**Hand-over note: driverless vineyard robot**

I visited a group of wine estates that can no longer find drivers for mechanical weeding. They want an autonomous tracked robot with a rear three-point lift, delivered with a cultivator that weeds the alley and under the vines. It works unattended while people may be in the rows.

**The work**
- Rows are 2.2 m apart, with trunks about 80 mm thick, foliage up to 1.9 m and slopes up to 15 %.
- Cut weeds at least 30 mm deep over 1.4 m of alley, and reach the trunk line on both sides without hurting trunks.
- Work at 3.5 km/h or more, and travel between plots at 5 km/h or more.
- Run ten hours without a refill or recharge.
- Keep 100 mm under the tool at the headlands.
- Buried stones are common. A hit may cost minutes, not a workshop visit.

**Fixed points**
- Lift rating 300 kg. Their tools have category 1 pins: 22 mm below with a 400 mm narrow span, and 19 mm on top, 460 mm higher.
- On-board supply of 48 V and 10 kW, so that their own mechanics may work on it.
- Satellite positioning needs open sky above the foliage.

**Size and mass**
- Robot no wider than 1.5 m.
- With the tool on: no longer than 4 m and under 1.5 t, for their trailer.
- Height up to 2.5 m at work and 1.8 m on the trailer.

**Safety and surroundings**
- Safety functions to PL d, ISO 13849-1.
- If the front touches someone, it must notice below 200 N and stop without crushing them.
- Mud, dust, rain, hosing down, frost and full sun.

We expect 60 a year. This is a premium product: buyers look at working days lost before they look at price. Processes and suppliers are open.

The designer's answer:

## What the rows ask for

I take 1,330 kg for robot and tool, and 3 kN of draught for shallow weeding (to be measured). A 15 % slope adds 1330 × 9.81 × 0.148 = 1.9 kN and rolling at 8 % adds 1.0 kN. The tracks must therefore pull about 6 kN. I design for 4 km/h in the row and 6 km/h outside it.

On level ground that means about 4.5 kW at the tracks, or some 7 kW of electricity with losses, hoes and controls.

## The main choices

| Question | Chosen | Alternative | Why it loses |
|---|---|---|---|
| Energy | Diesel generator with a buffer battery | Battery only | 7 kW × 10 h = 70 kWh. At 52 kg per 4.8 kWh that is 760 kg, and the total passes 1.5 t |
| Heavy tool | Front on the lift, tail on two castors | Hung clear of the ground | 320 kg about 1.1 m behind the rear idlers nearly balances 1,000 kg about 0.4 m ahead of them; with a counterweight, the depth would still follow each pitch of the robot |
| Mast | Two nearly parallel links a side | One hinged post a side | The head would turn 65° with the post, and its nose would go through the hood |
| Front contact | Sliding beam | Thin contact edge | It has no room for a stopping distance of about 80 mm |

## Pulling 6 kN on two tracks

The sprocket has 11 teeth at 72 mm, so it moves 792 mm a turn on a radius of 126 mm. Each side needs 3 kN × 0.126 = 378 Nm.

- **Motor and reducer:** 19 Nm × 30, less 5 %, gives 540 Nm. At 4 km/h the 4 kW rating limits this to 4000 × 0.95 / 8.8 = 430 Nm. At 3,800 rpm the robot runs 6 km/h. The reducer bears 1,000 Nm against a peak of 850 Nm.
- **Brake:** 25 Nm × 30 = 750 Nm a side. Holding the slope takes about 120 Nm.
- **Structure:** two 80 × 80 × 6 beams carry the track frames. Half the weight, 6.5 kN at 360 mm from the chassis wall, gives about 31 MPa in each.
- **Tension:** a 21 mm wire spring pushes the front idler with about 13 kN. Peak torque in reverse puts about the same on it, so there is no reserve: the controllers must cap that torque before release.
- **Cover:** with its side open, each sprocket could catch a hand. A 6 mm plate on four M8 bolts closes the track's loop there to within about 8 mm, and goes on after the track.

Uphill with the hoes busy, demand can pass 10 kW. The 4.8 kWh battery covers that.

## Lifting a tool that keeps its tail on the ground

The ram gives 23 kN on a 190 mm crank. At the top of its stroke, the worst place, its lever shrinks to 154 mm and the lower pins still lift 4.9 kN. A 300 kg load weighs 2.9 kN.

The top link floats 120 mm each way, so the castors follow the ground. The pins travel from 198 to 640 mm high. Raised, the lowest share edge stands about 160 mm clear on flat ground, or about 148 mm with the gauge wheels set one step deeper. In reverse the castors swing forward, which costs about 30 mm. The tail arms have holes for that one step only: three would leave about 95 mm in reverse, and the working depths are reached without them.

## Stones and trunks

Six shares of 150 mm and three of 440 mm overlap across 1,566 mm. Each tine foot pivots on an M12 bolt and is held by an M6 bolt 55 mm above it. The M6 shears at about 12.5 kN, which is 12.5 × 55 / 210 = 3.3 kN at the share. The foot then swings back, and a new bolt restores it.

Bought hydraulic hoes reach 1,180 mm from the centre line; the trunks stand at 1,100 mm. A feeler ahead of each hoe tells its valve when to swing. The hoes' power pack sits on the tool and plugs into the 48 V socket, so no oil line crosses the hitch.

## Stopping for people

Two springs of 1.44 N/mm, compressed 52 mm, hold the bumper out with 150 N. It slides 110 mm on two 25 mm rods in four ball bushes, so a touch near one end should not jam it. Leaving its rest trips two switches.

From 2 km/h I estimate a stop in 80 mm. Higher speed is allowed only forward, while two radars see a clear field. Three more radars watch the tool's tail and sides, and two cushions guard its front corners. In the row this fails: the radar field is 1.6 m wide, the cushions span 2.02 m and the hoes more. At 4 km/h the stop takes 210 mm, the cushions give 90 mm, and the feelers take a leg for a trunk. Sensing across the tool's full width must be added.

A safety controller drives five force-guided relays. Two contactors in series cut the drives, and spring brakes close without power.

## Seeing over the vines, fitting on the trailer

The antenna stands on the head at 2.15 m. With the links folded 65°, the head leans only 11° and the top comes down to 1.60 m. Gas springs carry most of its weight, and plungers lock both positions. Covers lap the gap between the links to keep fingers out. An inductive switch at the left foot senses the rear post while the mast is up.

## Sixty a year

Injection moulds and castings would not pay back at this volume. Plate is cut by laser, and large plastic parts use single-sided or simple moulds.

| Pieces | Material | Process | What it asks of the shape |
|---|---|---|---|
| Chassis, track plates, lift | S355 | Laser, folding, welding, powder | Flat blanks, generous bends, vents in closed tubes |
| Body sides and nose, mast posts | S235 | Laser or saw, welding | Open corners for the weld |
| Head | Aluminium 5052 | Laser, folding, TIG | Low mass on top |
| Hood, doors, guards | ABS | Vacuum forming, routing | Sloping walls, rounded edges |
| Bumper beam, tank | HDPE | Rotational moulding | Closed hollow, even 5 mm wall |
| Tines, shares | Wear steel 450 HB | Laser; shares bevelled | Flat profiles |
| Rollers, pins | C45 | Turning | Round, few set-ups |
| Front idler axles | 42CrMo4 | Turning, grinding | Collar between ground seats |

Where the ABS doors, track guards and front corner panels are screwed to steel, their M6 screws pass 9 mm holes, because the two materials differ in length between frost and sun. Over a guard's 695 mm and 60 K they part by nearly 3 mm: two 6.6 mm holes would allow 1.2 mm, and two of 9 mm allow 6 mm.

Engine, generator, wheel drives, tracks, bearings, ram, hoes, castors and all electronics except the safety relay board are bought.

## Cables, build and service

10 kW at 48 V is about 210 A, so the generator's phases are 70 mm² and the motors' 50 mm². The head's harness runs inside the front posts.

The chassis is welded and coated first. Track units, bumper, batteries, tank and engine follow, then mast, panels, lift and tool. The starter battery drops out through the belly and the controls open from the back. The traction battery lies under the deck, so the engine and tank must come off first. That keeps the mass low and central but costs working days: the buyer must say whether it may stay, or the battery needs its own way out.

## Against the brief

| Target | Verdict |
|---|---|
| Robot width 1.5 m | Met: about 1.36 m over the bumper |
| Length 4 m; mass 1.5 t | Length met: 3.53 m with the mast folded, whose head then reaches past the bumper. Mass to be weighed: 1,330 kg estimated, before the counterweight |
| Height 2.5 / 1.8 m; antenna above 1.9 m | Met: 2.23 / 1.60 m; 2.15 m |
| 3.5 and 5 km/h | Met by sum: 4 and 6 km/h, while the radar field is clear |
| 1.4 m of alley, 30 mm deep | Met for the shares: 1.57 m; with the lift fully down, 80 mm or more at the tips and about 35 mm at the ends of the wide wings |
| Reach the trunk line | Met: 80 mm past it, hoes about 40 mm deep |
| Trunks unhurt | To be tested: 50 mm between the tool's front cushions and a trunk |
| 100 mm at headlands | Met on flat ground with the hoes out: about 148 mm or more driving forward, and 95 + 2 × 35 / 3 = 118 mm or more in reverse, as the wheels have one step instead of three. Missed with a hoe swung in: about 87 mm in reverse at that step, so the controls must bring the hoes out first |
| 300 kg lift, category 1 | Met for tools with tail wheels: 4.9 kN against 2.9 kN, pins of 22 and 19 mm, 400 mm span, 460 mm height; missed for a tool hung clear, until it has a top link without float and the nose has the counterweight named below |
| 48 V, 10 kW | Met by rating: 48 V × 210 A = 10.1 kW |
| Ten hours | To be tested: about 29 L above the pickup allows 2.9 L/h; 7 kW takes about 2.7 L/h on the level (generator 85 %, engine 0.28 kg/kWh), so slopes may need a larger tank |
| 15 % slope | Pull met by sum, even at 1.5 t: 6.4 kN takes about 400 Nm a side, and at 3.5 km/h the motors give 430 × 4 / 3.5 = 491 Nm; grip to be tested, as this takes 6.4 / 14.7 = 0.44 of the whole weight; tipping to be tested (estimated limit 12°, or 21 %) |
| Stones | To be tested |
| Touch below 200 N, stop without crushing | To be tested with the mast up: 150 N plus friction, rising to 2 × 1.44 × (52 + 80) = 380 N at 80 mm of 110 mm; whether a body bears that must be worked out, or springs of a lower rate fitted. Missed at the tool's cushions in the row. Missed with the mast folded, as the head touches first; the robot then moves only while someone holds the remote's button |
| PL d | To be validated |
| Weather and hosing | To be tested |
| Price | Not costed |

Known weak spots:
- A strip of about 37 mm between the outer share and the hoe blade stays uncut on each side.
- A sharp crest can hang the tool on the robot and bring it to its tipping point. A counterweight in the nose must hold the front down with the tool hung clear, on a 15 % climb and over a crest; its mass has to be worked out within the 170 kg left, and the 80 mm stop again with it.
- At full recoil the track spring sees about 900 MPa inside the coil. Whether it bears this, even preset and only rarely, has to be worked out before release.
- Whether mud packs behind the sprocket covers is to be tested.
- Ahead of each sprocket cover, about 40 mm stay open between the outer plate and the track above it. The track can draw a hand in there, onto the front idler or, in reverse, into the sprocket. A guard must close this gap.
- The folded head meets a person before the bumper does, and feels nothing. So once the mast switch no longer senses the post, the robot moves only while someone holds the remote's button; a cut lead has the same effect.

To the buyer: the model that follows still lacks the counterweight and the guards ahead of the sprocket covers. I will not release the robot until it has both, and until these, the sprocket covers and the mast switch are tested. Nor will I before it stops for people across the tool's full width.

design.py (build123d, millimetres) builds the pieces and their assembly, and ends with product, the parts list, where each made piece names the folder of its shop programs. Its other words: bodies: what moves as one, the first standing still; joins: how the copies of a body hold; joints: a tree, each at 0 in the pose drawn; stops: copies that meet at the end of a range; loops: pins that close a linkage; couples: gears, screws, belts and cables; springs: their two ends; cables: drawn only; order: each copy with the way it comes from, and how far; show: about six seconds of the product at work; bends: pressed aside as the other moves; digs: goes into the ground; yearly: how many are made in a year; spec: the ratings, loads, sizes and flows of such a product; drives: what moves each axis; tools: tool points with their payload. Part 1 of 7:

FILE: design.py
"""Diesel-electric tracked vineyard robot with a folding sensor mast, a three-point lift and an under-vine cultivator.

The nose points to -y, the robot's left side to +x; the tracks stand on z = 0.
"""
import contextlib
import functools
import itertools
import math

from build123d import *


# ---------------------------------------------------------------- sizes: standards
PITCH = {3: 0.5, 4: 0.7, 5: 0.8, 6: 1, 8: 1.25, 10: 1.5, 12: 1.75, 16: 2, 20: 2.5}  # ISO 261
TAP_DRILL = {3: 2.5, 4: 3.3, 5: 4.2, 6: 5, 8: 6.8, 10: 8.5, 12: 10.2, 16: 14, 20: 17.5}
CLEAR = {3: 3.4, 4: 4.5, 5: 5.5, 6: 6.6, 8: 9, 10: 11, 12: 13.5, 16: 17.5, 20: 22}  # ISO 273
PIN_THREAD = {8: 14, 12: 22}  # depth of the thread in the end of a pin or an axle
SUNK_HEAD = 17.92  # ISO 10642 M8
WELD_GAP = 0.1

# ---------------------------------------------------------------- sizes: body panels
SKIN, HOOD_SKIN = 4, 3.75  # walls of the vacuum-formed panels, and of the hood, which is drawn deeper
BOND, PRESS, SQUEEZE = 0.1, 0.08, 0.6  # adhesive line; interference of a pressed bush, and of a rubber one
# Hood, from the nose up and back: centre line (y, z), seam (x, y, z), outer edge of the shoulder (x, y, z)
HOOD_ROWS = [
    ((-24, 500), (276, -12, 500), (368, 100, 520)),
    ((-18, 590), (274, -6, 590), (357, 118, 600)),
    ((-12, 672), (272, 1, 673), (347, 137, 682)),
    ((2, 790), (267, 18, 790), (331, 172, 790)),
    ((48, 945), (259, 66, 945), (319, 224, 935)),
    ((96, 1085), (251, 116, 1078), (311, 270, 1050)),
    ((180, 1170), (238, 188, 1154), (298, 350, 1122)),
    ((325, 1258), (214, 332, 1229), (278, 490, 1210)),
    ((510, 1312), (182, 526, 1286), (258, 630, 1236)),
    ((780, 1330), (153, 788, 1308), (228, 820, 1254)),
    ((1050, 1320), (124, 1050, 1303), (182, 1049, 1268)),
    ((1170, 1312), (112, 1170, 1297), (166, 1170, 1266)),
    ((1290, 1300), (100, 1290, 1288), (150, 1290, 1260)),
]
HOOD_FIRST, HOOD_LAST, STRIP_LAST = 2, 10, 4.75  # rows at which the hood begins and ends, and the light strip ends
LIGHT_LEAD, LIGHT_LEAD_D = 4.4, 8  # row at which the lead of each light strip goes through the hood
SEAM_ROUND = 20  # half width of the rounded corner under the light strip
SHOULDER_BULGE = 7
SEAM, STRIP_HALF, LAP, SHOULDER_EDGE = 4, 0.45, 5.15, 7  # places across the hood, counted in points of its section
HOOD_PULL = Vector(0, -math.sin(math.radians(35)), math.cos(math.radians(35)))
SHOULDER_PULL = Vector(0.66, -0.45, 0.6).normalized()
GRILLE_FOOT, GRILLE_LEAN, GRILLE_FLAT, GRILLE_R, GRILLE_TURN = (46, 757), 17, 272, 165, 46  # floor of the nose recess
GRILLE_TOP = 125  # its straight run above the bend
RECESS_WALLS = [((0, 40, 770), (0, -0.62, 0.78)), ((165, 40, 770), (-0.5, -0.62, 0.6)), ((205, 60, 830), (-0.82, -0.54, 0.19))]  # sill, corner, side
RECESS_EAR = ((0, 300, 1172), (0, -0.97, 0.1))
COVER_WALLS = [((0, 216, 1116), (0, -0.95, 0.3)), ((78, 216, 1116), (0.6, -0.72, 0.35))]  # chevron front of the raised cover
RECESS_R, RIM_R, COVER_R = 5, 9, 24  # hollow corners of the recess, its rim, and the corners of the cover
GRILLE_WINDOW = [(152, 36), (186, 80), (190, 270), (160, 396)]  # x, run along the floor
HATCH_Z, HATCH_Y, HATCH_TILT = 1306, 660, 4.5  # flat land on the crown
HATCH = [(45, -150), (85, -105), (85, 170)]  # x, run along the land
HATCH_SCREWS = [(x, v) for x in (-50, 50) for v in (-70, 120)]
MESH_T, SLOT_L, SLOT_W, SLOT_PITCH, SLOT_STEP = 1.5, 44, 5, 9, 49
GRILLE_T = 3  # the nose grille is of ABS like the hood that it is glued to
SLIP_HOLE = 9  # for an M6 screw between plastic and steel, which differ by 2 mm between sun and frost

DOOR_X = 316
DOOR_LAND = [(345, 428), (688, 556), (868, 895), (834, 1100), (592, 1090), (305, 1025), (238, 850), (198, 645)]
DOOR_SLOPES = [48, 50, 48, 45, 50, 46, 45, 45]  # of the wall that falls from each edge of the land
DOOR_TRIM = [(345, 408), (698, 543), (884, 886), (930, 1060), (935, 1222), (820, 1222), (630, 1206), (500, 1176), (370, 1100), (284, 1030), (220, 855), (178, 642)]
DOOR_UPSTAND = ((250, 520, 0), (1, 0.15, 0))
DOOR_LIP_X = 290
DOOR_WINDOW = [(398, 484), (672, 586), (836, 898), (808, 1070), (596, 1062), (326, 1000), (264, 843), (228, 654)]
DOOR_SCREWS = [(356, 458), (846, 930), (812, 1083), (316, 1010)]

LEDGE_Z = 638
CORNER_FOOT, CORNER_NORMAL = (262, 4, LEDGE_Z), (0.81, -0.457, -0.359)
CORNER_OUTLINE = [(4, LEDGE_Z), (144, LEDGE_Z), (408, 250), (325, 225), (172, 385), (45, 562)]  # y, z
CORNER_DEPTH, CORNER_DRAFT = 20, 14
CORNER_SCREWS = [(100, 590), (205, 440), (322, 290)]  # y, z
BONDED_D, BONDED_H = 38, CORNER_DEPTH - SKIN - BOND  # nut on a perforated foot, glued behind a panel

BUMPER_SECTION = [(-112, 504), (-152, 454), (20, 210), (54, 232), (-92, 470)]  # y, z
BUMPER_WALL, BUMPER_ROUND, BUMPER_HALF = 5, 18, 490
BUMPER_END_WAY, BUMPER_KNEE = (150, 60, 34), 50  # the ends sweep back and up
BUMPER_ENDS = [((676, -40, 450), (1, 0.12, 0.06)), ((556, 30, 222), (0.62, -0.2, -0.76))]
BUMPER_POCKET, BUMPER_POCKET_D = [(26, 42), (90, 42), (134, 68), (134, 256), (26, 256)], 16  # floor of the hollow in the back of each end: along the end, and up it

TRACK_X = 560
GUARD_AT, GUARD_SLOPE = (773, 510), 21.5  # a point of the crown, and its rise
GUARD_FRONT, GUARD_STRAIGHT, GUARD_R, GUARD_TURN, GUARD_TAIL = -372, 385, 110, 45, 80
GUARD_HALF, GUARD_DRAFT, GUARD_LIP = 60, 6, 80
GUARD_RIM = [(-420, -100), (385, -28), (450, -40), (560, -138)]  # run, height: underside edge of the skirts
GUARD_GROOVE_X, GUARD_GROOVE_W, GUARD_GROOVE_D = 27, 30, 4
GUARD_SCREWS = [(x, u) for x in (-GUARD_GROOVE_X, GUARD_GROOVE_X) for u in (-340, 0, 355)]

# ---------------------------------------------------------------- sizes: chassis
FRAME_T, STANDOFF_L = 6, 40  # the frame behind each door, and the pillars between the two
TUB_T, TUB_R, TUB_HALF, TUB_LIP = 8, 18, 200, DOOR_X - SKIN - MESH_T - STANDOFF_L - FRAME_T  # channel between the tracks, with a rail on each edge
TUB_Z, TUB_TOP, TUB_FRONT, TUB_REAR = 250, 592, 270, 1170
FRONT_T, BULKHEAD_Y, REAR_T = 20, 420, 12
BELLY_HALF, BELLY_BOLT_X, BELLY_WAY_HALF = 170, 155, 138  # two plates in the floor: one lets down the starter battery, the other covers the switchgear
BATTERY_PLATE, SWITCH_PLATE, SWITCH_WAY = (272, 432), (1004, 1146), (1018, 1132)  # from y to y
BEAM, BEAM_WALL, BEAM_YS = 80, 6, (750, 960)
BEAM_Z = TUB_Z - BEAM / 2
FLANGE_T, FLANGE_W, FLANGE_H = 12, 156, 104
FLANGE_BOLTS = [(y, z) for y in (-60, 60) for z in (-32, 32)]
DECK_T, DECK_HALF, DECK_GAP, RAIL_T = 8, 255, 5, 12
DECK_Z = TUB_TOP + DECK_T
DECK_BOLTS = [(x, y) for x in (-242, 242) for y in (310, 560, 830)]
SHEET_T, SHEET_R = 4, 5  # the steel body
BODY_X = 340
BODY_SIDE = [(422, 240), (1180, TUB_TOP), (1293, 1025), (975, 1000), (725, 515), (362, 330)]  # y, z
BODY_FLANGE_END = 1090
SIDE_SCREWS = [(1131, 625), (1090, 580), (807, 589), (804, 490), (804, 448), (618, 445), (489, 300), (434, 307)]  # y, z; the brackets behind them are left out
BACK_UNIT, BACK_UNIT_D, BACK_UNIT_L, BACK_UNIT_PITCH = 76, 56, 50, 60  # flange, body and screws of the master switch and the tool's socket
MASTER_AT, SOCKET_AT, RELEASE_AT, HORN_AT = (-250, 140), (250, 140), (250, 320), (-250, 320)  # seen from behind, and up the back
SERVICE_WAY, SERVICE_LAP = (150, 28, 128), 18  # half width, foot and top of the opening to the controls
SERVICE_SCREWS = [(x, v) for x in (-160, 0, 160) for v in (18, 138)]
ROOF_X, ROOF_Z, ROOF_FRONT, ROOF_CORNER, ROOF_REAR = 268, 1165, 972, 1020, 1262
SURROUND_EDGE, SURROUND_KNEE, SURROUND_NOSE = [(960, 1060), (898, 880)], (308, 723, 544), (372, 378)
COWL_Y, COWL_HALVES, COWL_TOP = 1075, (200, 150), 1262
LEDGE_WAIST, NECK, NECK_H = (255, 165), [(248, 34), (312, 150)], 34
FRAME = [(332, 432), (384, 432), (760, 570), (872, 905), (836, 1106), (590, 1092), (294, 1030), (274, 850), (274, 560)]
FRAME_WINDOWS = [[(322, 850), (800, 850), (812, 915), (790, 1050), (596, 1040), (338, 985)], [(322, 640), (440, 640), (440, 805), (322, 805)]]
PANEL_AT, PANEL_L, PANEL_W, PANEL_DEEP, PANEL_T, PANEL_DRAFT, PANEL_RIM = (1153, 1097), 204, 86, 20, 3, 5, 7
STOP_AT, BUTTONS_AT, STOP_HOLE, BUTTON_D, PANEL_SCREW = 56, (0, -32, -64), 22.3, 16, -125  # stop button to IEC 60947-5-5, 22 mm

# ---------------------------------------------------------------- sizes: hood fittings and bumper carrier
HINGE, HOOD_OPEN = (1040, 1245), 35
CARRIER_T, CARRIER_HALF, CARRIER_RUN = 6, 72, (-90, 140)
STRUT_TOP, STRUT_FOOT, STRUT_EYE, STRUT_BODY, STRUT_L = (700, 1262), (915, 1125), 15.4, 180, 365
SHOULDER_D, STRUT_PIN, HINGE_PIN, LUG_T = 8, 16, 25, 8  # shoulder screws to ISO 7379
HINGE_BUSH, HINGE_PLAY = (SHOULDER_D + 0.05, 10, 7, 15, 1), 0.3
LUG_X = CARRIER_HALF + HINGE_PIN - HINGE_PLAY - HINGE_BUSH[4] - LUG_T
LATCH_AT, STRIKER_T, STRIKER_GAP, STRIKER_SLOT = (0, 78, 664), 3, 2.5, (16, 11)
STRIKER_RUN, STRIKER_FOOT, STRIKER_SPAN = 18, (96, 32), 60  # its place on the floor of the recess, its foot, and the screws in that
LATCH_BOLT, LATCH_BEVEL, LATCH_L = 10, 40, 36  # the bevel leans so far from the way that the striker comes
HOOD_SWITCH_AT, SWITCH_LUG_X, SWITCH_LUG_T = (80, 700), 20, 6  # the switch senses the striker of the shut hood
PLUNGER_D, PLUNGER_PIN, PLUNGER_THREAD, PLUNGER_TRAVEL = 16, 8, 12, 8
PAD_D, PAD_H = 20, 8
APRON_T, APRON_SLOPE, APRON_LIP, APRON_R = 3, 56, 36, 40
UPPER_APRON, UPPER_WING = (8, 30, 118), [(88, 497), (168, 383), (319, 225), (356, 170), (268, 170), (176, 246), (81, 349), (20, 436)]  # runs down the slope; y, z round the wing
LOWER_APRON, LOWER_WING = (90, 100, 166), [(36, 446), (120, 335), (225, 205), (125, 205), (0, 393)]
WING_X, WING_GAP = 247, 9  # the lower wings slide within the upper ones and their tabs
WING_TAB = [(56, 566), (64, 520), (70, 450), (137, 357), (298, 189), (326, 220), (171, 384), (84, 505), (84, 560)]
WING_SCREWS = [(90, 458), (188, 328), (296, 218)]
UPPER_SCREWS, LOWER_SCREWS = [(x, 23) for x in (-160, 0, 160)], [(x, 151) for x in (-180, -70, 70, 180)]
APRON_STRIP, APRON_STRIP_T = (196, 138, 164), 6
BUMPER_TRAVEL, ROD_X, ROD_Z, ROD_D, SLEEVE_D, SLEEVE_WALL = 110, 140, 330, 25, 42.4, 3.2
CROSSBAR_Y, CROSSBAR_T, CROSSBAR_HALF, CROSSBAR_H = 62, 12, 206, 70
GUSSET_X, BUMPER_PAD_W, BUMPER_PAD_RUN = 190, 84, (45, 225)
BUMPER_BOLTS = [(x, run) for x in (-28, 28) for run in (70, 165)]
RIVET_NUT_D, RIVET_NUT_HEAD, RIVET_NUT_L = 10.9, 1.5, 19
GUIDE_D, GUIDE_L, GUIDE_FLANGE, GUIDE_FLANGE_T, GUIDE_PCD, GUIDE_SINK = 40, 59, 62, 8, 51, 5.1  # linear ball bush LMF25UU
FRONT_GUIDE_L = 112  # LMF25LUU, with twice the rating
SPRING_END = TUB_FRONT - FRONT_T - GUIDE_FLANGE_T
BUMPER_SPRING = {"wire": 3.5, "outer": 52, "active_coils": 9, "free_length": 220, "fitted_length": SPRING_END - CROSSBAR_Y - CROSSBAR_T}  # the two give way at 150 N
FLAG_D, FLAG_T, SENSOR_RISE, SENSOR_GAP = 96, 4, 39, 1.5
RADAR_AT, RADAR_SPLAY, RADAR, RADAR_SPAN = (150, 100), 25, (110, 36, 88), 130  # one on each side of the ledge, turned outward; they look through the plastic of the hood's lip

# ---------------------------------------------------------------- sizes: tracks
TRACK_W, TRACK_LINKS, CARCASS, LUG_H = 180, 33, 18, 18  # rubber track 180 x 72 x 33
GUIDE_X, GUIDE_W, GUIDE_H, POCKET_L, POCKET_D = 13, 22, 16, 42, 15
IDLER_R, ROLLER_R, SPROCKET_R, TEETH, TOOTH_H, TOOTH_ROOT, TOOTH_TIP, DISC_T = 85, 50, 117, 11, 14, 34, 14, 20
FRONT_IDLER, REAR_IDLER, SPROCKET = (486, LUG_H + CARCASS + IDLER_R), (1215, LUG_H + CARCASS + IDLER_R), (1125, 407)
ROLLERS = [(y, LUG_H + CARCASS + ROLLER_R) for y in (735, 870, 1005)]
PLATE_GAP, PLATE_T = 132, 12
INNER_X = TRACK_X - PLATE_GAP / 2 - PLATE_T
PLATE_NOSE = [(690, 272), (456, 156), (468, 84), (520, 52), (1250, 52), (1284, 120), (1252, 205)]  # within the rim of the front idler at full recoil
OUTER_PLATE_TOP = [(1126, 218), (1124, 178), (1078, 178), (1072, 240), (1020, 262), (960, 335), (915, 388)]
SLIDE_COVER = [(452, 96), (520, 66), (630, 70), (690, 160), (704, 222), (656, 228), (612, 198), (458, 152)]
SLIDE_WINDOW = [(505, 88), (555, 84), (545, 112)]
SPROCKET_COVER = [(893, 412), (893, 325), (955, 331), (1014, 257), (1022, 205), (1070, 166), (1284, 166), (1204, 569)]  # it ends 8 inside the track; the last corner is rounded about the sprocket
SPROCKET_COVER_T, SPROCKET_COVER_SCREWS = 6, [(915, 345), (1045, 225), (1150, 195), (1230, 185)]
BOSS_R = 112
TIES, TIE_D, TIE_WALL = [(800, 295), (1088, 140)], 40, 4
WHEEL_W, HUB_D, HUB_BORE, ROLLER_WAIST, TREAD_W = 116, 70, 44, 64, 20
BEARING, SPACER, WHEEL_SEAL = (25, 52, 15), (25, 30, 17), (30, 52, 7)  # bore, outside, width: 6205 or NJ 205, the hardened ring that the seal runs on, and the seal
SEAL_PRESS, LIP_PRESS = 0.3, 1.5  # on the diameter, at the seal's rubber-covered rim (ISO 6194) and at its lips
FRONT_SPACER, AXLE_COLLAR = 16, 32  # the front idler slides, so its rings are narrower and are pressed up to a collar on its axle
WHEEL_SHOULDER = PLATE_GAP / 2 - SPACER[2] - BEARING[2]  # rings, bearings and sleeve fill the gap, and the end bolts draw both plates onto them
SLEEVE_BORE, SLEEVE_BELLY, SLEEVE_LAND = 26, HUB_BORE - 1, 20  # its belly keeps the sleeve in line until the axle is in
BEARING_SEAT = (BEARING[1] - 0.015, WHEEL_W / 2 - WHEEL_SHOULDER)  # M7, for an outer ring that turns
AXLE_D, AXLE_PLAY, AXLE_PRESS = 25, 0.04, 0.02  # the clamped inner rings slide onto their axle, the front idler's are pressed on
AXLE_L = PLATE_GAP + 2 * PLATE_T - 2  # it ends within the plates, so that the washers bear on them
SLIDE_SLOPE, SLIDE_TRAVEL, SLIDE_T, SLIDE_W, SLIDE_PLAY, YOKE_U, YOKE_D = 15, 50, 10, 44, 0.5, 115, 50
SLIDE_SPAN = PLATE_GAP + 2 * (PLATE_T + SLIDE_PLAY)
# The rod cages the spring between its seat and its nuts. Turned by those nuts, it screws up to 20 mm out of the yoke to take up a stretched track, and the preload stays
SEAT_U, SEAT_D, SEAT_T, ANCHOR_H, STUD_U, STUD_L, ROD_NUT_H = 142, 112, 15, 110, 90, 445, 18
TRACK_SPRING = {"wire": 21, "outer": SEAT_D, "active_coils": 9.5, "free_length": 366, "fitted_length": 318}  # 13.3 kN as fitted; hot-coiled and preset, to EN 13906-1
SPRING_GUIDE_D, SPRING_GUIDE_WALL = 65, 3  # a tube in the spring, which ends its stroke at every take-up
ANCHOR_U = SEAT_U + SEAT_T + TRACK_SPRING["fitted_length"]
SPANNER_WAY, SPANNER_WAY_R = (ANCHOR_U + 15, ANCHOR_U + 47, -52, 42), 14  # along the tension rod and across it: a spanner swings 48 degrees on either nut
DRIVE_RATIO, DRIVE_FLANGE, DRIVE_PCD, DRIVE_SPIGOT, DRIVE_HUB, SPROCKET_PCD, DRIVE_BOLTS = 30, 216, 190, 130, 140, 168, 8
MOTOR_D, MOTOR_L, MOTOR_FLANGE_T, BRAKE_L, ENCODER_L, TERMINAL_R, TERMINAL_ANGLE = 150, 172, 12, 45, 25, 100, 112.5
PILOT_D, PILOT_L, PILOT_RING, KEEPERS = 110, 10, (105, 3), 2  # the motor's spigot and its O-ring; screws that hold the reducer when the motor is off
SPINE_T, SPINE_W, BRACKET_T, BRACKET_ARM, BRACKETS_U = 6, 84, 20, 11, (-60, 130)

# ---------------------------------------------------------------- sizes: mast and head
MAST_X, MAST_LEAN, MAST_FOLD, POST_W, POST_WALL, POST_END, CHEEK_T, CHEEK_GAP = 235, 14, 65, 40, 3, 30, 8, 1
CHEEK_X = (POST_W + CHEEK_T) / 2 + CHEEK_GAP
REAR_POST = {"foot": (1212, 1421), "head": (1046, 2110), "depth": 80, "middle": 1504}  # middle: measured square to the posts
FRONT_POST = {"foot": (1140, 1338), "head": (942, 2030), "depth": 70, "middle": 1421}
MAST_PIN, MAST_PIN_HEAD, MAST_PIN_DIMPLE, MAST_BUSH = 16, 36, 12, (16, 18, 4, 24, 0.8)
MAST_GRIP = 2 * CHEEK_X + CHEEK_T + 0.3
FOOT_FRONT, FOOT_REAR, FOOT_TOP, FOOT_WEB_TOP = 1080, 1250, [(1240, 1440), (1200, 1466), (1104, 1372), (1080, 1312)], 1304.2  # the folded mast rests on the web
WEB_SCREWS = [(0, 1200), (0, 1240)]  # x, z; the cable clips behind them are left out
FOOT_SCREW = (1137, 1298)
MAST_SWITCH_AT, MAST_SWITCH_WAY = (1212, 1468), (180, 1235)  # y, z of the switch that senses the left rear post while the mast is up; x, y of its lead's way through the roof
LOCK_U, LOCK_W, BUFFER_W = 1437, 1357, 1600  # measured square to the posts, and along them
TONGUE_U, TONGUE_W, TONGUE_ROOT, TONGUE_X, TONGUE_SLOT, SLOT_TOP = 1500, 1375, 50, 4.5, 12, 1530  # the front post's tongue reaches into the rear post
MAST_STRUT, MAST_STRUT_L, MAST_STRUT_BODY, MAST_STRUT_STROKE, MAST_STRUT_PIN = (8, 19), 430, 230, 150, 10  # a gas spring in each rear post
TAB_SIZE, TAB_T, TAB_PAD_T, INNER_COVER_T, OUTER_COVER_T = 44, 10, 1.5, 3, 1.5  # the plunger's boss; the strip under each cover, and the covers
# The covers of the rear post lap the front post by 28, and by 11 where the two part furthest, so that no finger gets between them.
POST_COVER = [(1428, 1195), (1526, 1160), (1526, 1725), (1428, 1680)]  # square to the posts, and along them
COVER_LOBE, COVER_PAD = [(1428, 1420), (1396, 1375), (1392, 1250)], (1472, 1532, 1150, 1735)  # the inner cover swells round the knob
TAB_X, MAST_STRUT_X = (POST_W + TAB_T) / 2 + TAB_PAD_T + INNER_COVER_T, TONGUE_X - (CHEEK_T + MAST_STRUT_PIN) / 2
HEAD_T, HEAD_R, HEAD_TOP, HEAD_NOSE, HEAD_BACK = 3, 39, 2147, (152, 315, 2062), (264, 864, 2014)
HEAD_CHEEK = [(945, 1994), (1080, 2090), (1070, HEAD_TOP)]
HEAD_WALL_T, HEAD_REAR_Y, HEAD_REAR_Z, HEAD_SHELF_Z = 4, 1011, 1985, 2062
RIM_T, RIM_W, LID_SCREWS = 8, 26, [(x, y) for y, half in ((400, 153), (620, 198), (835, 242)) for x in (-half, half)]
DOME_Y, DOME_W, DOME_H, DOME_R, DOME_PCD = 480, 156, 76, 42, 140
STATUS_Z, STATUS_H, STATUS_FROM, STATUS_TO = 2125, 18, 40, 560
STEM_D, STEM_L = 12, 14  # of cameras, lamps and aerials
CAMERA_D, CAMERA_Z, CAMERA_Y, MARKER_AT, LAMP_AT, LAMP_L, LAMP_H = 56, 2091, 600, (500, 2088), (728, 2084), 112, 52
POCKET_Y, POCKET_HALF, POCKET_RUN, POCKET_H = 395, 76, 118, 40
AERIAL_AT = (84, 930)
REAR_CAMERA_Z = 2105
FLOOR_SCREWS = [(-135, 560), (-135, 615), (-38, 800), (38, 800)]  # the cable clips that they hold are left out
RADIOS_AT, RADIO = [(-70, 690), (70, 690)], (110, 150, 40)
RADIO_SCREWS = [(x, y) for x in (-40, 40) for y in (-55, 55)]

# ---------------------------------------------------------------- sizes: power unit and electrics
CRANK_Z, ENGINE_Y, BELL_Y, BELL_D, BELL_PCD, BELL_PILOT = 780, 390, 765, 310, 284, 260
MOUNTS, MOUNT_D, MOUNT_H, MOUNT_STUD, ENGINE_FOOT_T = [(x, y) for x in (-180, 180) for y in (430, 690)], 40, 30, 23, 12
MANIFOLD_X, MANIFOLD_Z, MANIFOLD_BOLTS, CAN_D = 125, 1005, (482, 718), 100
RADIATOR_Y, RADIATOR_HALF, RADIATOR_T, RADIATOR_TOP, FAN_Z, FAN_SPAN = 176, 190, 48, 1040, 850, 290
RADIATOR_BOLTS = [(x, y) for x in (-215, 215) for y in (RADIATOR_Y + 12, RADIATOR_Y + 36)]
SHROUD_T, SHROUD_DEPTH, SHROUD_LAP, SHROUD_Z, SHROUD_SCREW_ZS = 1.5, 35, 32, (684, 1009), (730, 965)  # the fan draws from the whole core through this tray
BAFFLE_EDGE = [(312, LEDGE_Z + 1), (329, 780), (303, 900), (280, 1000), (258, 1070)]  # x, z: the seal's outline, up to 2 into the hood
SEAL_EARS = [(242, 1098), (214, 1106), (204, 1070)]  # they fill the ridges beside the nose grille
BAFFLE_INSET, BAFFLE_SEAL_W, BAFFLE_SEAL_T, BAFFLE_WINDOW = 10, 32, 15, (175, 686, 996)  # the baffle keeps the hot air from the core's inlet
BAFFLE_SCREWS, BAFFLE_WAYS = [(x, z) for x in (-150, 150) for z in (662, 1018)], [(-235, 675), (-235, 715)]
GUARD_WIRE, GUARD_PITCH = 2, 8  # the fan's finger guard, to ISO 13857
PIPE_D, PIPE_WALL, PIPE_AT, PIPE_BELOW, PIPE_TOP = 34, 1.5, (296, 930), 45, 600  # the tail pipe is screwed to the sill
PIPE_FLANGE, PIPE_FLANGE_SCREWS, SILL_HOLE = (66, 116), [(0, -46), (0, 46)], 54
FLEX_WALL, FLEX_GRIP, FLEX_R, FLEX_LAP, FLEX_BENDS = 0.5, 0.1, 100, 16, (855, 690)  # the flexible hose that leads to it; y of its first bend and z of its second
FLEX_D, BAND_T, BAND_W = PIPE_D - FLEX_GRIP + 2 * FLEX_WALL, 1, 12
TANK_HALF, TANK_Y, TANK_L, TANK_H, TANK_R, TANK_WALL = 195, 1042, 234, 385, 28, 5
FILLER_X, FILLER_Y, NECK_Y, FILLER_D, FILLER_BORE, FILLER_H, SENDER_AT, SENDER_D = 141, 1125, 1104, 44, 25, 35, (135, 1014), 24
STRAP_YS, STRAP_W, STRAP_T, STRAP_FOOT, STRAP_BOLT_X = (968, 1060), 30, 5, DECK_HALF, DECK_BOLTS[-1][0]
TANK_PLAY, TANK_PAD = 10, (100, 30, 15)  # foam pads, squeezed by a third, take up the moulding's tolerance and its swelling
TANK_STOP, TANK_STOP_T, TANK_STOP_DROP = (60, 260), 8, 200  # a tab in front of the tank and one behind it; how far down their pads are
SHELF_X, SHELF_Y, SHELF_T = (-175, 95), (903, 1260), 6
SHELF_Z = DECK_Z + TANK_H + TANK_PLAY + STRAP_T + SHELF_T
BOX_AT, BOX, BOX_WALL, BOARD, BOARD_RISE = (-66, 1094), (180, 110, 56), 3, (144, 74, 1.6), 9
BOARD_SCREWS = [(x, y) for x in (-67, 67) for y in (-32, 32)]
BOX_SCREWS = [(x, y) for x in (-82, 82) for y in (-47, 47)]
BOX_FEET = [(x, y) for x in (-40, 40) for y in (-66, 66)]
COMPUTER_AT, GUARDIAN_AT, COMPUTER = (-40, 960), (-40, 1215), (190, 80, 55)  # the safety controller has the same case
BATTERY_Y, BATTERY = 770, (340, 400, 262)
BATTERY_BOLTS = [(x, BATTERY_Y + y) for x in (-130, 130) for y in (-220, 226)]
STARTER_Y, STARTER = (TUB_FRONT + BULKHEAD_Y) / 2, (170, BULKHEAD_Y - TUB_FRONT - 2 * PAD_H, 165)
STARTER_BOLTS, STARTER_FOOT, STARTER_STRAP_T = [(x, STARTER_Y) for x in (-108, 108)], 122, 3
EAR_T = 5
CONTROLLER_AT, CONTROLLER = (90, 470), (200, 150, 70)
CONVERTER_AT, CONVERTER = (562, 725), (180, 160, 55)
SWITCHGEAR_Y, SWITCHGEAR_XS, SWITCHGEAR, PRECHARGE_H = sum(SWITCH_WAY) / 2, (108, 54, 0, -54, -108), (100, 50, 70), 30
SWITCHGEAR_Z = 358  # fuses and contactors hang from a fixed mount, with their terminals toward the cover in the belly
DECK_WAYS, WAY_D, OIL_DRAIN = [(-150, 345), (150, 345), (-135, 885), (0, 885), (135, 885)], 70, (40, 510)
LIFT_WAY_Z, VALVE_WAY_Z, MAST_WAY_Y, POLE_X, POLE_Y = 560, 526, 1150, 125, 800
CABLE_BUSH, LARGE_GROMMET = (13, 24, 14, 29, 2), (60, WAY_D, 12, 80, 2)
COOLANT = [(0, RADIATOR_TOP - 16, ENGINE_Y - 40), (90, LEDGE_Z + 28, ENGINE_Y - 25)]  # x, z of each hose, and y of its port on the engine

# ---------------------------------------------------------------- sizes: lift
# The hitch has the pins, balls and mast height of ISO 730 category 1, and the 400 mm span of category 1 N.
LINK_T, LINK_GAP, EYE_W, EYE_D = 15, 1, 34, 50
CHEEK_MID = TUB_HALF - LINK_T / 2
LINK_MID, ARM_MID = (CHEEK_MID + s * ((LINK_T + EYE_W) / 2 + LINK_GAP) for s in (1, -1))
LIFT_CHEEK = [(1290, 280), (1335, 335), (1300, 470), (1345, 700), (1345, 892), (1262, 892), (1186, 600)]
LINK_PIVOT, ROD_POINT, HITCH_LOW, HITCH_TOP = (1285, 335), (1555, 340), (1760, 345), (1880, 805)
LINK_HUB, BRACE_AT, BRACE_D, BRACE_WALL = 45, (1635, 328), 48.3, 4  # the brace makes one frame of the two lower links
ROCK, ROCK_D, ROCK_TUBE, ROCK_BUSH, ARM_L, CRANK_L, ARM_ANGLE = (1295, 735), 30, 60, (30, 34, 26, 42, 2), 300, 190, -22
ROCK_BORE, ROCK_SEAT, ROCK_PLAY, ROCK_PIN_L = 32, 30, 0.12, 2 * TUB_HALF + 0.5  # the play is 0.05 once the bushes are pressed in and the pin is plated
ROCK_HALF = CHEEK_MID - LINK_T / 2 - 0.5 - ROCK_BUSH[4]
TOP_BEAM, TOP_BEAM_W, TOP_BEAM_WALL, EAR_RISE, EAR_W, FORK_T = (1302, 842), 70, 5, 53, 72, 10
FORK_GAP, TOP_GAP = EYE_W + LINK_GAP, 45
FORK_MID, TOP_MID = (FORK_GAP + FORK_T) / 2, (TOP_GAP + FORK_T) / 2
TOP_PIVOT, RAM_PIVOT = (TOP_BEAM[0] + TOP_BEAM_W / 2 + EAR_RISE, TOP_BEAM[1]), (TUB_REAR + REAR_T + EAR_RISE, 300)
LIFT_PIN, LOW_PIN, TOP_PIN, LINK_BUSH = 25, 22, 19, (25, 28, 30, 0, 0)
LINK_GRIP, FORK_GRIP = LINK_T + LINK_GAP + EYE_W + 0.5, FORK_GAP + 2 * FORK_T + 0.5
HITCH_HALF, HITCH_COLLAR, LINCH_HOLE, LOW_PIN_HOLE, TOP_PIN_HOLE, PIN_END = 200, 8, 11.5, 44, 76, 17  # the linch pins' holes, from the shoulders
BALL_D, BALL_W, BALL_PLAY, HOOK_W, HOOK_SHANK, CATCH_W, CATCH_TRAVEL = 44, 35, 0.4, 26, 85, 14, 19
RAM_D, RAM_ROD, RAM_BARREL, RAM_RANGE = 60, 30, 310, (-62, 88)  # the lower hitch points go from 198 to 640 high
TOP_FLOAT, TOP_BARREL, TOP_BORE, TOP_ROD = 120, 335, 42, 28  # the barrel ends, and its bore begins, so far from its eye

# Linch pin to DIN 11023, and grease nipple to DIN 71412
LINCH_PIN_D = 11  # pin diameter
LINCH_PIN_L = 45  # length under the head
LINCH_PIN_HEAD = 15  # head diameter
LINCH_PIN_TALL = 11  # head height
LINCH_PIN_RING = 51  # ring, outside diameter
LINCH_PIN_WIRE = 4  # ring wire
GREASE_NIPPLE_D = 6  # thread, major diameter
GREASE_NIPPLE_DEEP = 5.5  # length of the thread
GREASE_NIPPLE_AF = 7  # hexagon, across flats
GREASE_NIPPLE_BODY = 3  # height of the hexagon
GREASE_NIPPLE_ANGLE = 0  # the head's lean from the thread's axis
GREASE_NIPPLE_Z = 3  # height at which the head's axis leaves the thread's
GREASE_NIPPLE_OUT = 0  # along the head's axis to its foot
GREASE_NIPPLE_HEAD = 6.5  # diameter of the head's bead, which the coupler grips

# ---------------------------------------------------------------- sizes: cultivator
TOOL_TUBE, TOOL_WALL, TOOL_Y, TOOL_Z, TOOL_HALF, TOOL_POST_TOP = 60, 4, 2050, 460, 770, 900
HEADSTOCK_W, HEADSTOCK_T = 80, 8
BAR, INNER_BAR_X, OUTER_BAR_X, MIDDLE_BAR_X, BAR_L = 50, 467, 653, -60, 700
BAR_Y, BAR_Z = TOOL_Y - TOOL_TUBE / 2, TOOL_Z + (TOOL_TUBE + BAR) / 2
TAIL_Y = BAR_Y + BAR_L - TOOL_TUBE / 2
BAR_BOLTS, HOE_SPAN, CLAMP_T = [(-8, -11.5), (8, 11.5)], 58, 12
CRUSH_D, CRUSH_WALL, CRUSH_HOLE = 20, 3.5, 20.25  # tubes welded in where bolts pass through the hollow sections
TINE_T, TINE_W, TINE_FOOT, TINE_REACH = 20, 44, 30, 130
TINE_TOP, REAR_TINE_DROP = 680, 15
STATIONS = (2190, 2350, 2510)
SIDE_TINES = [(OUTER_BAR_X, -1, 0, 1), (OUTER_BAR_X, 1, 1, 1), (INNER_BAR_X, -1, 0, 1), (INNER_BAR_X, -1, 2, -1)]  # bar, its side, station, and the side of the shank that carries the foot
MIDDLE_TINE = (MIDDLE_BAR_X, 1, 1, 1)
FOOT_PIVOT_Z, SHEAR_Z, TINE_LAP, FOOT_PIVOT_HOLE, SHEAR_HOLE = 240, 295, 22, 12.5, 6.2
SHARE_HALF, SHARE_L, SHARE_WING, SHARE_T, SHARE_BEVEL, SHARE_LAND, SHARE_PITCH, SHARE_SEAT = 75, 130, 20, 6, 25, 1, 8, 35
SHARE_SCREWS, SHARE_TAIL = [(0, -5), (0, 45)], 60  # the share and the sole of its foot end together
SWEEP_HALF, SWEEP_TIP, SWEEP_WING = 220, 70, 50  # the three wide shares between the tracks overlap their neighbours by 23 and more
DROP = [(690, 490), (775, 490), (885, 392), (945, 380), (945, 350), (735, 350), (735, 420), (690, 430)]
DROP_T, TOOL_BUMPER_X, TOOL_BUMPER_L, TOOL_BUMPER_H, TOOL_BUMPER_T = 20, 723, 574, 80, 15  # it reaches past the hoe's rail
CUSHION_T = 160
CUSHION_BOLTS = [(x, 0) for x in (-200, 200)]
ARCH_X, ARCH_TOP, ARCH_T = 245, 735, 8
HOE_AT, HOE_SWING, BLADE_TIP, HOE_RAIL_T, HOE_RAIL_END = (850, 2280), 65, (1180, 2430), 12, 2600
FEELER_AT, FEELER_KNEE, FEELER_Z, FEELER_D, FEELER_R, FEELER_SWING = (986, 1975), (1200, 2260), 400, 9, 150, 37
FEELER_TIP = (1230, 2640)  # its tail lies on the trunk until that has left the blade's sweep, at 2612
VALVE_X, VALVE = -270, (200, 110, 95)
PACK_X, PACK = 272, (224, 310, 170)  # the hoes' power pack, and its tank
AXLE_AT, AXLE_HALF, TAIL_ARM_X = (3000, 515), 460, 170  # the beam of the two gauge wheels
DEPTH_Y, DEPTH_Z, DEPTH_STEP, DEPTH_SPAN = 2905, 480, 25, 3  # holes by which the wheels are set one step higher; the two bolts are three steps apart
CASTOR_X, CASTOR_TRAIL, CASTOR_PLATE, CASTOR_PAD_T, TYRE_D, TYRE_W, RIM_D = 400, 100, (110, 135, 6), 10, 400, 165, 203  # 16 x 6.50-8, as loaded
CASTOR_BOLTS = [(x, y) for x in (-40, 40) for y in (-52.5, 52.5)]
CASTOR_Z = AXLE_AT[1] - TOOL_TUBE / 2 - CASTOR_PAD_T
TAIL_RADARS = [(0, AXLE_AT[0] + 45, 180), (278, AXLE_AT[0], 80), (-278, AXLE_AT[0], -80)]  # x, y and turn from straight ahead: behind the tool and along both its sides
RADAR_PAD, RADAR_PAD_T = (80, -21, 45), 8

# ---------------------------------------------------------------- modelling helpers
X, Y, Z = Vector(1, 0, 0), Vector(0, 1, 0), Vector(0, 0, 1)
SIDES = (1, -1)  # left, right
UP = (Align.CENTER, Align.CENTER, Align.MIN)


def polar(length, angle, start=(0, 0)):
    return start[0] + length * math.cos(math.radians(angle)), start[1] + length * math.sin(math.radians(angle))


def heading(a, b):
    return math.degrees(math.atan2(b[1] - a[1], b[0] - a[0]))


def swung(point, centre, angle):
    return polar(math.dist(point, centre), heading(centre, point) + angle, centre)


def mirrored(half):
    """A whole outline from its +x half."""
    return [*half, *((-p[0], *p[1:]) for p in reversed(half) if p[0])]


def grid(xs, ys):
    return [(x, y) for x in xs for y in ys]


def pm(value):
    return value, -value


def side(x):
    """Sketch plane with y and z as its axes; it faces +x."""
    return Plane.YZ.offset(x)


def across(y):
    """Sketch plane with x and z as its axes; it faces -y."""
    return Plane.XZ.offset(-y)


def level(z):
    return Plane.XY.offset(z)


def at(point, way=Z, x_way=None):
    """The place at point whose z runs along way."""
    way = Vector(way).normalized()
    x_way = Vector(x_way) if x_way is not None else X if abs(way.X) < 0.7 else Y
    return Location(Plane(point, x_way - way * x_way.dot(way), way))


def outline(points, radius=0, mode=Mode.ADD):
    """Adds a polygon to the sketch; radius is one for all corners, or one for each."""
    radii = radius if isinstance(radius, (list, tuple)) else [radius] * len(points)
    face = Face(Wire.make_polygon([(*p, 0) for p in points]))
    for r in set(radii) - {0}:
        face = face.fillet_2d(r, [v for v in face.vertices() if any(q == r and math.dist((v.X, v.Y), p) < 1e-6 for p, q in zip(points, radii))])
    add(face if face.normal_at().Z > 0 else -face, mode=mode)


def panel(x0, x1, y0, y1, radius=0, mode=Mode.ADD):
    outline([(x0, y0), (x1, y0), (x1, y1), (x0, y1)], radius, mode)


def holes(points, d):
    with Locations(*points):
        Circle(d / 2, mode=Mode.SUBTRACT)


def drill(plane, points, d, depth, rise=0):
    """Holes from the plane inward; rise starts them that far outside it."""
    add([Solid.make_cylinder(d / 2, depth + rise, Plane(plane.from_local_coords((*p, rise)), z_dir=-plane.z_dir)) for p in points], mode=Mode.SUBTRACT)


def tapped(plane, points, d, depth):
    """Blind holes: the thread at its major diameter, and the tap drill's run and point beyond it."""
    core, deep = TAP_DRILL[d] / 2, depth + tap_run(d)
    profile = Face(Wire.make_polygon([(0, 0, 0), (d / 2, 0, 0), (d / 2, 0, -depth), (core, 0, -depth), (core, 0, -deep), (0, 0, -deep - 0.6 * core)]))
    add([plane * Pos(*p) * Solid.revolve(profile, 360, Axis.Z) for p in points], mode=Mode.SUBTRACT)


def tap_run(d):
    return math.ceil(3 * PITCH[d])


def block(x0, x1, y0, y1, z0, z1, radius=0, mode=Mode.ADD):
    """Adds a box between these limits, with rounded edges."""
    box = Solid.make_box(x1 - x0, y1 - y0, z1 - z0, Plane((x0, y0, z0)))
    add(box.fillet(radius, box.edges()) if radius else box, mode=mode)


def rod(start, way, d, length, mode=Mode.ADD):
    add(Solid.make_cylinder(d / 2, length, Plane(start, z_dir=way)), mode=mode)


def eye(z, outside, bore, width):
    """Adds a rod's eye about x."""
    rod((-width / 2, 0, z), X, outside, width)
    rod((-width / 2, 0, z), X, bore, width, Mode.SUBTRACT)


def turned(profile):
    """Adds the solid that this outline of (diameter, z) gives about z."""
    revolve(Face(Wire.make_polygon([(d / 2, 0, z) for d, z in profile])), Axis.Z)


def faceted(planes, inset=0.0, radius=0, reach=4000):
    """What lies behind all these (point, outward normal), each moved in by inset; radius rounds the edges between them."""
    solid = Solid.make_box(2 * reach, 2 * reach, 2 * reach, Plane((-reach, -reach, -reach)))
    for point, normal in planes:
        normal = Vector(normal).normalized()
        solid = solid.split(Plane(Vector(point) - normal * inset, z_dir=normal), Keep.BOTTOM)
    return solid.fillet(radius, solid.edges()) if radius else solid


def creases(solid):
    """The edges at which two faces meet at an angle."""
    normals = {}
    for face in solid.faces():
        for edge in face.edges():
            normals.setdefault(edge, []).append(face.normal_at(edge.position_at(0.5)))
    return [edge for edge, pair in normals.items() if pair[0].get_angle(pair[-1]) > 5]


def both_sides(planes):
    return [*planes, *(((-p[0], *p[1:]), (-n[0], *n[1:])) for p, n in planes if n[0])]


def normal_of(points):
    corners = [Vector(p) for p in points]
    return sum((a.cross(b) for a, b in zip(corners, corners[1:] + corners[:1])), Vector()).normalized()


def sides_of(points):
    return list(zip(points, [*points[1:], points[0]]))


def folded(faces, t, r, welded_to=()):
    """Adds bent sheet. faces: its outer faces to their sharp corners, anticlockwise from outside. Faces that share
    an edge are joined by a bend of inner radius r; an edge shared with one of welded_to is left as an open corner."""
    def fold(face, a, b, others):
        for other in others:
            if (b, a) in sides_of(other):
                n, m = normal_of(face), normal_of(other)
                return math.atan2(n.cross(m).dot((Vector(b) - Vector(a)).normalized()), n.dot(m))

    solids, ends = [], {}
    for face in faces:
        n, lines = normal_of(face), []
        for a, b in sides_of(face):
            way = (Vector(b) - Vector(a)).normalized()
            if (angle := fold(face, a, b, faces)) is not None:
                back = (r + t * (angle > 0)) * math.tan(abs(angle) / 2)
            else:
                angle = fold(face, a, b, welded_to)
                back = 0 if angle is None else t * math.tan(max(angle, 0) / 2) + WELD_GAP / 2
            lines.append((Vector(a) + n.cross(way) * back, way))
        corners = [q + v * ((p - q).cross(u).dot(n) / v.cross(u).dot(n)) for (p, u), (q, v) in zip(lines[-1:] + lines, lines)]
        solids.append(Solid.extrude(Face(Wire.make_polygon(corners)), -n * t))
        ends.update({edge: (pair, n, fold(face, *edge, faces)) for edge, pair in zip(sides_of(face), sides_of(corners))})
    for (a, b), ((p, q), n, angle) in ends.items():
        if angle is not None and a < b:
            way, (q2, p2) = (q - p).normalized(), ends[b, a][0]
            p, q = p + way * max(0, (p2 - p).dot(way)), q + way * min(0, (q2 - q).dot(way))
            centre = p - n * (r + t) if angle > 0 else p + n * r
            solids.append(Solid.revolve(Face(Wire.make_polygon([p, q, q - n * t, p - n * t])), math.degrees(abs(angle)), Axis(centre, way if angle > 0 else -way)))
    add(solids[0].fuse(*solids[1:], tol=1e-4).clean())


def strip(path, plane, width, t, r):
    """Adds a strip bent along this path (its outer face, with the metal to the left), from the plane to width above it."""
    low, high = ([tuple(plane.from_local_coords((*p, w))) for p in path] for w in (0, width))
    folded([[low[k], low[k + 1], high[k + 1], high[k]] for k in range(len(path) - 1)], t, r)


def flipped(faces):
    """The same faces on the other side of the robot."""
    return [[(-x, y, z) for x, y, z in reversed(face)] for face in faces]


def other_hand(part):
    with BuildPart() as twin:
        add(part.mirror(Plane.YZ))
    return twin.part


def slots_in(points, margin):
    """Middles of the air slots that fit into this convex outline."""
    def inside(x, y):
        return all(((b[0] - a[0]) * (y - a[1]) - (b[1] - a[1]) * (x - a[0])) / math.dist(a, b) > margin for a, b in sides_of(points))

    xs, ys = zip(*points)
    middle, reach = (min(xs) + max(xs)) / 2, int((max(xs) - min(xs)) / SLOT_STEP / 2) + 1
    spots = grid([middle + k * SLOT_STEP for k in range(-reach, reach + 1)], range(round(min(ys)), round(max(ys)), SLOT_PITCH))
    return [(x, y) for x, y in spots if inside(x - SLOT_L / 2, y) and inside(x + SLOT_L / 2, y)]


def circle_of(d, count, centre=(0, 0), start=0.0):
    return [polar(d / 2, start + 360 * k / count, centre) for k in range(count)]


def shifted(points, by):
    return [(p[0] + by[0], p[1] + by[1]) for p in points]


def on_plane(point, normal, y, z):
    """The point of that plane at y, z."""
    return point[0] - (normal[1] * (y - point[1]) + normal[2] * (z - point[2])) / normal[0], y, z


def bar_between(a, b, width):
    """Adds a bar with round ends about these two points to the sketch."""
    with Locations(((a[0] + b[0]) / 2, (a[1] + b[1]) / 2)):
        SlotCenterToCenter(math.dist(a, b), width, heading(a, b))


def box_section(w, h, wall):
    """Adds a cold-formed hollow section (EN 10219) to the sketch."""
    RectangleRounded(w, h, 2 * wall)
    RectangleRounded(w - 2 * wall, h - 2 * wall, wall, mode=Mode.SUBTRACT)


def hexagon(af, height, z=0):
    add(Solid.extrude(Face(Wire.make_polygon([(*p, z) for p in circle_of(af / math.cos(math.pi / 6), 6)])), Z * height))


def bolt_heads(plane, points, af, height):
    """Adds the heads of a bought unit's own bolts or fittings, standing on the plane."""
    head = Solid.extrude(Face(Wire.make_polygon([(*p, -1) for p in circle_of(af / math.cos(math.pi / 6), 6)])), Z * (height + 1))
    add([Location(plane) * Pos(*p) * head for p in points])


def ears(size):
    """The screw holes of a unit of this (length, width, height) with a flange at each end."""
    return grid(pm(size[0] / 2 - 10), pm(size[1] / 2 - 12))


def mirror_x(point, s):
    return s * point[0], *point[1:]


# ---------------------------------------------------------------- body panels
def blend(points, s):
    """The point at s on the smooth curve that these points guide."""
    k = min(max(int(s), 1), len(points) - 3)
    t = s - k
    weights = ((1 - t) ** 3, 3 * t**3 - 6 * t**2 + 4, -3 * t**3 + 3 * t**2 + 3 * t + 1, t**3)
    return sum((p * (w / 6) for p, w in zip(points[k - 1:k + 3], weights)), Vector())


@functools.cache
def hood_section(row):
    centre, seam, edge = (blend([Vector(0, *r[0]) if k == 0 else Vector(r[k]) for r in HOOD_ROWS], row) for k in range(3))
    crown = [Vector(seam.X * f, 0, 0) + centre + Vector(0, seam.Y - centre.Y, seam.Z - centre.Z) * f**2 for f in (0.35, 0.65)]
    inward, outward = (crown[1] - seam).normalized(), (edge - seam).normalized()
    bulge = (X - outward * outward.X).normalized() * SHOULDER_BULGE
    half = [centre, *crown, seam + inward * SEAM_ROUND, seam, seam + outward * SEAM_ROUND + bulge * 0.4,
            (seam + edge) / 2 + outward * SEAM_ROUND / 2 + bulge, edge, edge + outward * 40 - bulge, edge + outward * 80 - bulge * 2]
    return [Vector(-p.X, p.Y, p.Z) for p in half[:0:-1]] + half


def hood_point(u, row, depth=0.0):
    """u: across the hood from its centre line; depth: under the shoulders' outer face."""
    def point(du, dv):
        return blend(hood_section(row + dv), 9 + u + du)

    return point(0, 0) - (point(0.001, 0) - point(-0.001, 0)).cross(point(0, 0.001) - point(0, -0.001)).normalized() * depth


def steps(first, last, count):
    return [first + (last - first) * k / count for k in range(count + 1)]

@functools.cache
def hood_body(depth):
    """The hood and its shoulders as one solid, lofted depth under the outer face."""
    sections = [Wire([Edge.make_spline([hood_point(u, row, depth) for u in steps(-8, 8, 48)], parameters=list(range(49)))]) for row in steps(1.2, 10.8, 24)]
    return Solid.extrude(Shell.make_loft(sections).face(), -HOOD_PULL * 600)


def hood_trim(u0, u1, first, last, pull, below):
    """The prism along pull that the router's path round this part of the hood encloses."""
    plane = Plane(hood_point((u0 + u1) / 2, (first + last) / 2) + pull * 200, z_dir=pull)
    ways = [[(u, first) for u in steps(u0, u1, 24)], [(u1, v) for v in steps(first, last, 16)], [(u, last) for u in steps(u1, u0, 24)], [(u0, v) for v in steps(last, first, 16)]]
    edges = [Edge.make_spline([hood_point(u, v, SKIN / 2).project_to_plane(plane) for u, v in way]) for way in ways]
    return Solid.extrude(Face(Wire(edges)), -pull * (200 + below))


def grille_point(run, depth=0.0):
    """(y, z) on the floor of the nose recess, run from its foot and depth behind it."""
    turn = min(max(math.degrees((run - GRILLE_FLAT) / GRILLE_R), 0), GRILLE_TURN)
    centre = polar(GRILLE_R, -GRILLE_LEAN, polar(GRILLE_FLAT, 90 - GRILLE_LEAN, GRILLE_FOOT))
    return polar(run - GRILLE_FLAT - math.radians(turn) * GRILLE_R, 90 - GRILLE_LEAN - turn, polar(GRILLE_R - depth, 180 - GRILLE_LEAN - turn, centre))


def grille_layer(first, last, near, far, half):
    """What lies between two depths behind the recess floor."""
    bend = GRILLE_FLAT + math.radians(GRILLE_TURN) * GRILLE_R
    with BuildPart() as layer:
        with BuildSketch(side(0)):
            with BuildLine():
                for depth in (near, far):
                    Line(grille_point(first, depth), grille_point(GRILLE_FLAT, depth))
                    ThreePointArc(*(grille_point(run, depth) for run in steps(GRILLE_FLAT, bend, 2)))
                    Line(grille_point(bend, depth), grille_point(last, depth))
                for run in (first, last):
                    Line(grille_point(run, near), grille_point(run, far))
            make_face()
        extrude(amount=half, both=True)
    return layer.part


HATCH_PLANE = Plane((0, HATCH_Y, HATCH_Z), X, Vector(0, *polar(1, 90 + HATCH_TILT)))
GRILLE_END = GRILLE_FLAT + math.radians(GRILLE_TURN) * GRILLE_R + GRILLE_TOP


@functools.cache
def hood_form(inset):
    """The hood as a solid, inset from its outer face: the crown, less the nose recess and the hatch land."""
    walls, sunk = [(p, tuple(-c for c in n)) for p, n in (*RECESS_WALLS, RECESS_EAR)], inset + SKIN - HOOD_SKIN
    with BuildPart() as cover:
        add(faceted(both_sides(COVER_WALLS), sunk))
        fillet([e for e in cover.edges() if e.distance_to(COVER_WALLS[0][0]) < 150], COVER_R - sunk)
    with BuildPart() as pocket:
        add(faceted(both_sides(walls), -sunk))
        add(grille_layer(-150, GRILLE_END + 100, -120, sunk, 400), mode=Mode.INTERSECT)
        add(cover.part, mode=Mode.SUBTRACT)
        mouth = Shell(grille_layer(-400, GRILLE_END + 400, -130, -120, 600).faces())
        fillet([e for e in creases(pocket.part) if mouth.distance_to(e.position_at(0.5)) > 1], RECESS_R + sunk)
    with BuildPart() as form:
        add(hood_body(SKIN + BOND + inset))
        add(pocket.part, mode=Mode.SUBTRACT)
        fillet([e for e in creases(form.part) if max(abs(v.X) for v in e.vertices()) < 2 * RECESS_WALLS[1][0][0]], RIM_R - inset)
        split(bisect_by=HATCH_PLANE.offset(-inset), keep=Keep.BOTTOM)
    return form.part


def hood_cutters():
    plane = Plane(Vector(0, *GRILLE_FOOT) + HOOD_PULL * 500, X, HOOD_PULL)
    with BuildSketch(plane) as window:
        outline([tuple(plane.to_local_coords(Vector(x, *grille_point(run))))[:2] for x, run in mirrored(GRILLE_WINDOW)], 7)
    return hood_trim(-LAP, LAP, HOOD_FIRST, HOOD_LAST, HOOD_PULL, 520), Solid.extrude(window.sketch.face(), -HOOD_PULL * 800)


def light_lead(u):
    seat = hood_point(u, LIGHT_LEAD, SKIN)
    return Plane(seat, z_dir=hood_point(u, LIGHT_LEAD) - seat)


def make_hood():
    trim, window = hood_cutters()
    with BuildPart() as hood:
        add(hood_form(0))
        add(trim, mode=Mode.INTERSECT)
        add(hood_form(HOOD_SKIN), mode=Mode.SUBTRACT)
        add(window, mode=Mode.SUBTRACT)
        drill(HATCH_PLANE, HATCH_SCREWS, CLEAR[6], 2 * SKIN, 1)
        for u in pm(SEAM):
            drill(light_lead(u), [(0, 0)], LIGHT_LEAD_D, 2 * SKIN, 2)
    return hood.part


def hood_layer(trim, outer, inner):
    with BuildPart() as layer:
        add(hood_body(outer))
        add(trim, mode=Mode.INTERSECT)
        add(hood_body(inner), mode=Mode.SUBTRACT)
    return layer.part


def shoulder_trim():
    return hood_trim(SEAM + STRIP_HALF + 0.08, SHOULDER_EDGE, HOOD_FIRST, HOOD_LAST, SHOULDER_PULL, 330)


@functools.cache
def make_left_shoulder():
    return hood_layer(shoulder_trim(), 0, SKIN)


def make_right_shoulder():
    return other_hand(make_left_shoulder())


@functools.cache
def make_left_nose_light():
    return hood_layer(hood_trim(SEAM - STRIP_HALF, SEAM + STRIP_HALF - 0.05, HOOD_FIRST, STRIP_LAST, SHOULDER_PULL, 160), -2, SKIN)


def make_right_nose_light():
    return other_hand(make_left_nose_light())


@functools.cache
def make_left_trim_strip():
    return hood_layer(hood_trim(SEAM - STRIP_HALF / 2, SEAM + STRIP_HALF - 0.05, STRIP_LAST + 0.02, HOOD_LAST, SHOULDER_PULL, 330), 0, SKIN)


def make_right_trim_strip():
    return other_hand(make_left_trim_strip())


def make_hatch():
    with BuildPart() as hatch:
        with BuildSketch(HATCH_PLANE):
            outline(mirrored(HATCH), 14)
            holes(HATCH_SCREWS, CLEAR[6])
        extrude(amount=3)
    return hatch.part


def make_nose_grille():
    half = max(x for x, _ in GRILLE_WINDOW)
    cutters = []
    for x, run in slots_in(mirrored(GRILLE_WINDOW), -3):
        way = Vector(0, *grille_point(run, 0)) - Vector(0, *grille_point(run, 1))
        cutters.append(Plane((x, *grille_point(run, SKIN)), X, way) * Solid.make_box(SLOT_L, SLOT_W, 10, Plane((-SLOT_L / 2, -SLOT_W / 2, -6))))
    with BuildPart() as grille:
        add(grille_layer(-6, GRILLE_END - 55, SKIN + BOND, SKIN + BOND + GRILLE_T, half + 12))
        add(Compound(cutters), mode=Mode.SUBTRACT)
    return grille.part


def walls_round(plane, points, slopes):
    """The planes that fall away from each edge of a flat land."""
    walls = []
    for (a, b), slope in zip(sides_of(points), slopes):
        a, b = plane.from_local_coords(a), plane.from_local_coords(b)
        out = (b - a).cross(plane.z_dir).normalized()
        walls.append((a, out * math.sin(math.radians(slope)) + plane.z_dir * math.cos(math.radians(slope))))
    return walls


def dome(plane, points, slopes, depth, inset, radius):
    """A flat land with sloping walls and rounded edges, which stands depth high."""
    solid = faceted([(plane.origin, plane.z_dir), *walls_round(plane, points, slopes), (plane.origin - plane.z_dir * (depth + inset), -plane.z_dir)], inset)
    return solid.fillet(radius - inset, [e for e in solid.edges() if plane.to_local_coords(e.center()).Z > 1 - depth])


@functools.cache
def door_form(inset):
    with BuildPart() as form:
        add(dome(side(DOOR_X), DOOR_LAND, DOOR_SLOPES, 170, inset, 16))
        add(faceted([DOOR_UPSTAND, ((DOOR_LIP_X, 0, 0), X)], inset) & Solid.make_box(300, 940, 1000, Plane((120, 90, 320))))
    return form.part


def door_cutters():
    with BuildSketch(side(100)) as trim:
        outline(DOOR_TRIM, 12)
    with BuildSketch(side(100)) as window:
        outline(DOOR_WINDOW, 25)
    return Solid.extrude(trim.sketch.face(), X * 300), Solid.extrude(window.sketch.face(), X * 300)


@functools.cache
def make_left_door():
    trim, window = door_cutters()
    with BuildPart() as door:
        add(door_form(0))
        add(trim, mode=Mode.INTERSECT)
        add(door_form(SKIN), mode=Mode.SUBTRACT)
        add(window, mode=Mode.SUBTRACT)
        drill(side(DOOR_X), DOOR_SCREWS, SLIP_HOLE, 2 * SKIN, 1)
    return door.part


def make_right_door():
    return other_hand(make_left_door())


def make_door_grille():
    with BuildSketch() as rim:
        outline(DOOR_LAND)
        offset(amount=-8)
        holes(DOOR_SCREWS, CLEAR[6])
    slots = [Pos(*p) * Wire.make_rect(SLOT_L, SLOT_W) for p in slots_in(DOOR_WINDOW, 1)]
    with BuildPart() as grille:
        extrude(side(0) * Face(rim.face().outer_wire(), [*rim.face().inner_wires(), *slots]), MESH_T, X)
    return grille.part
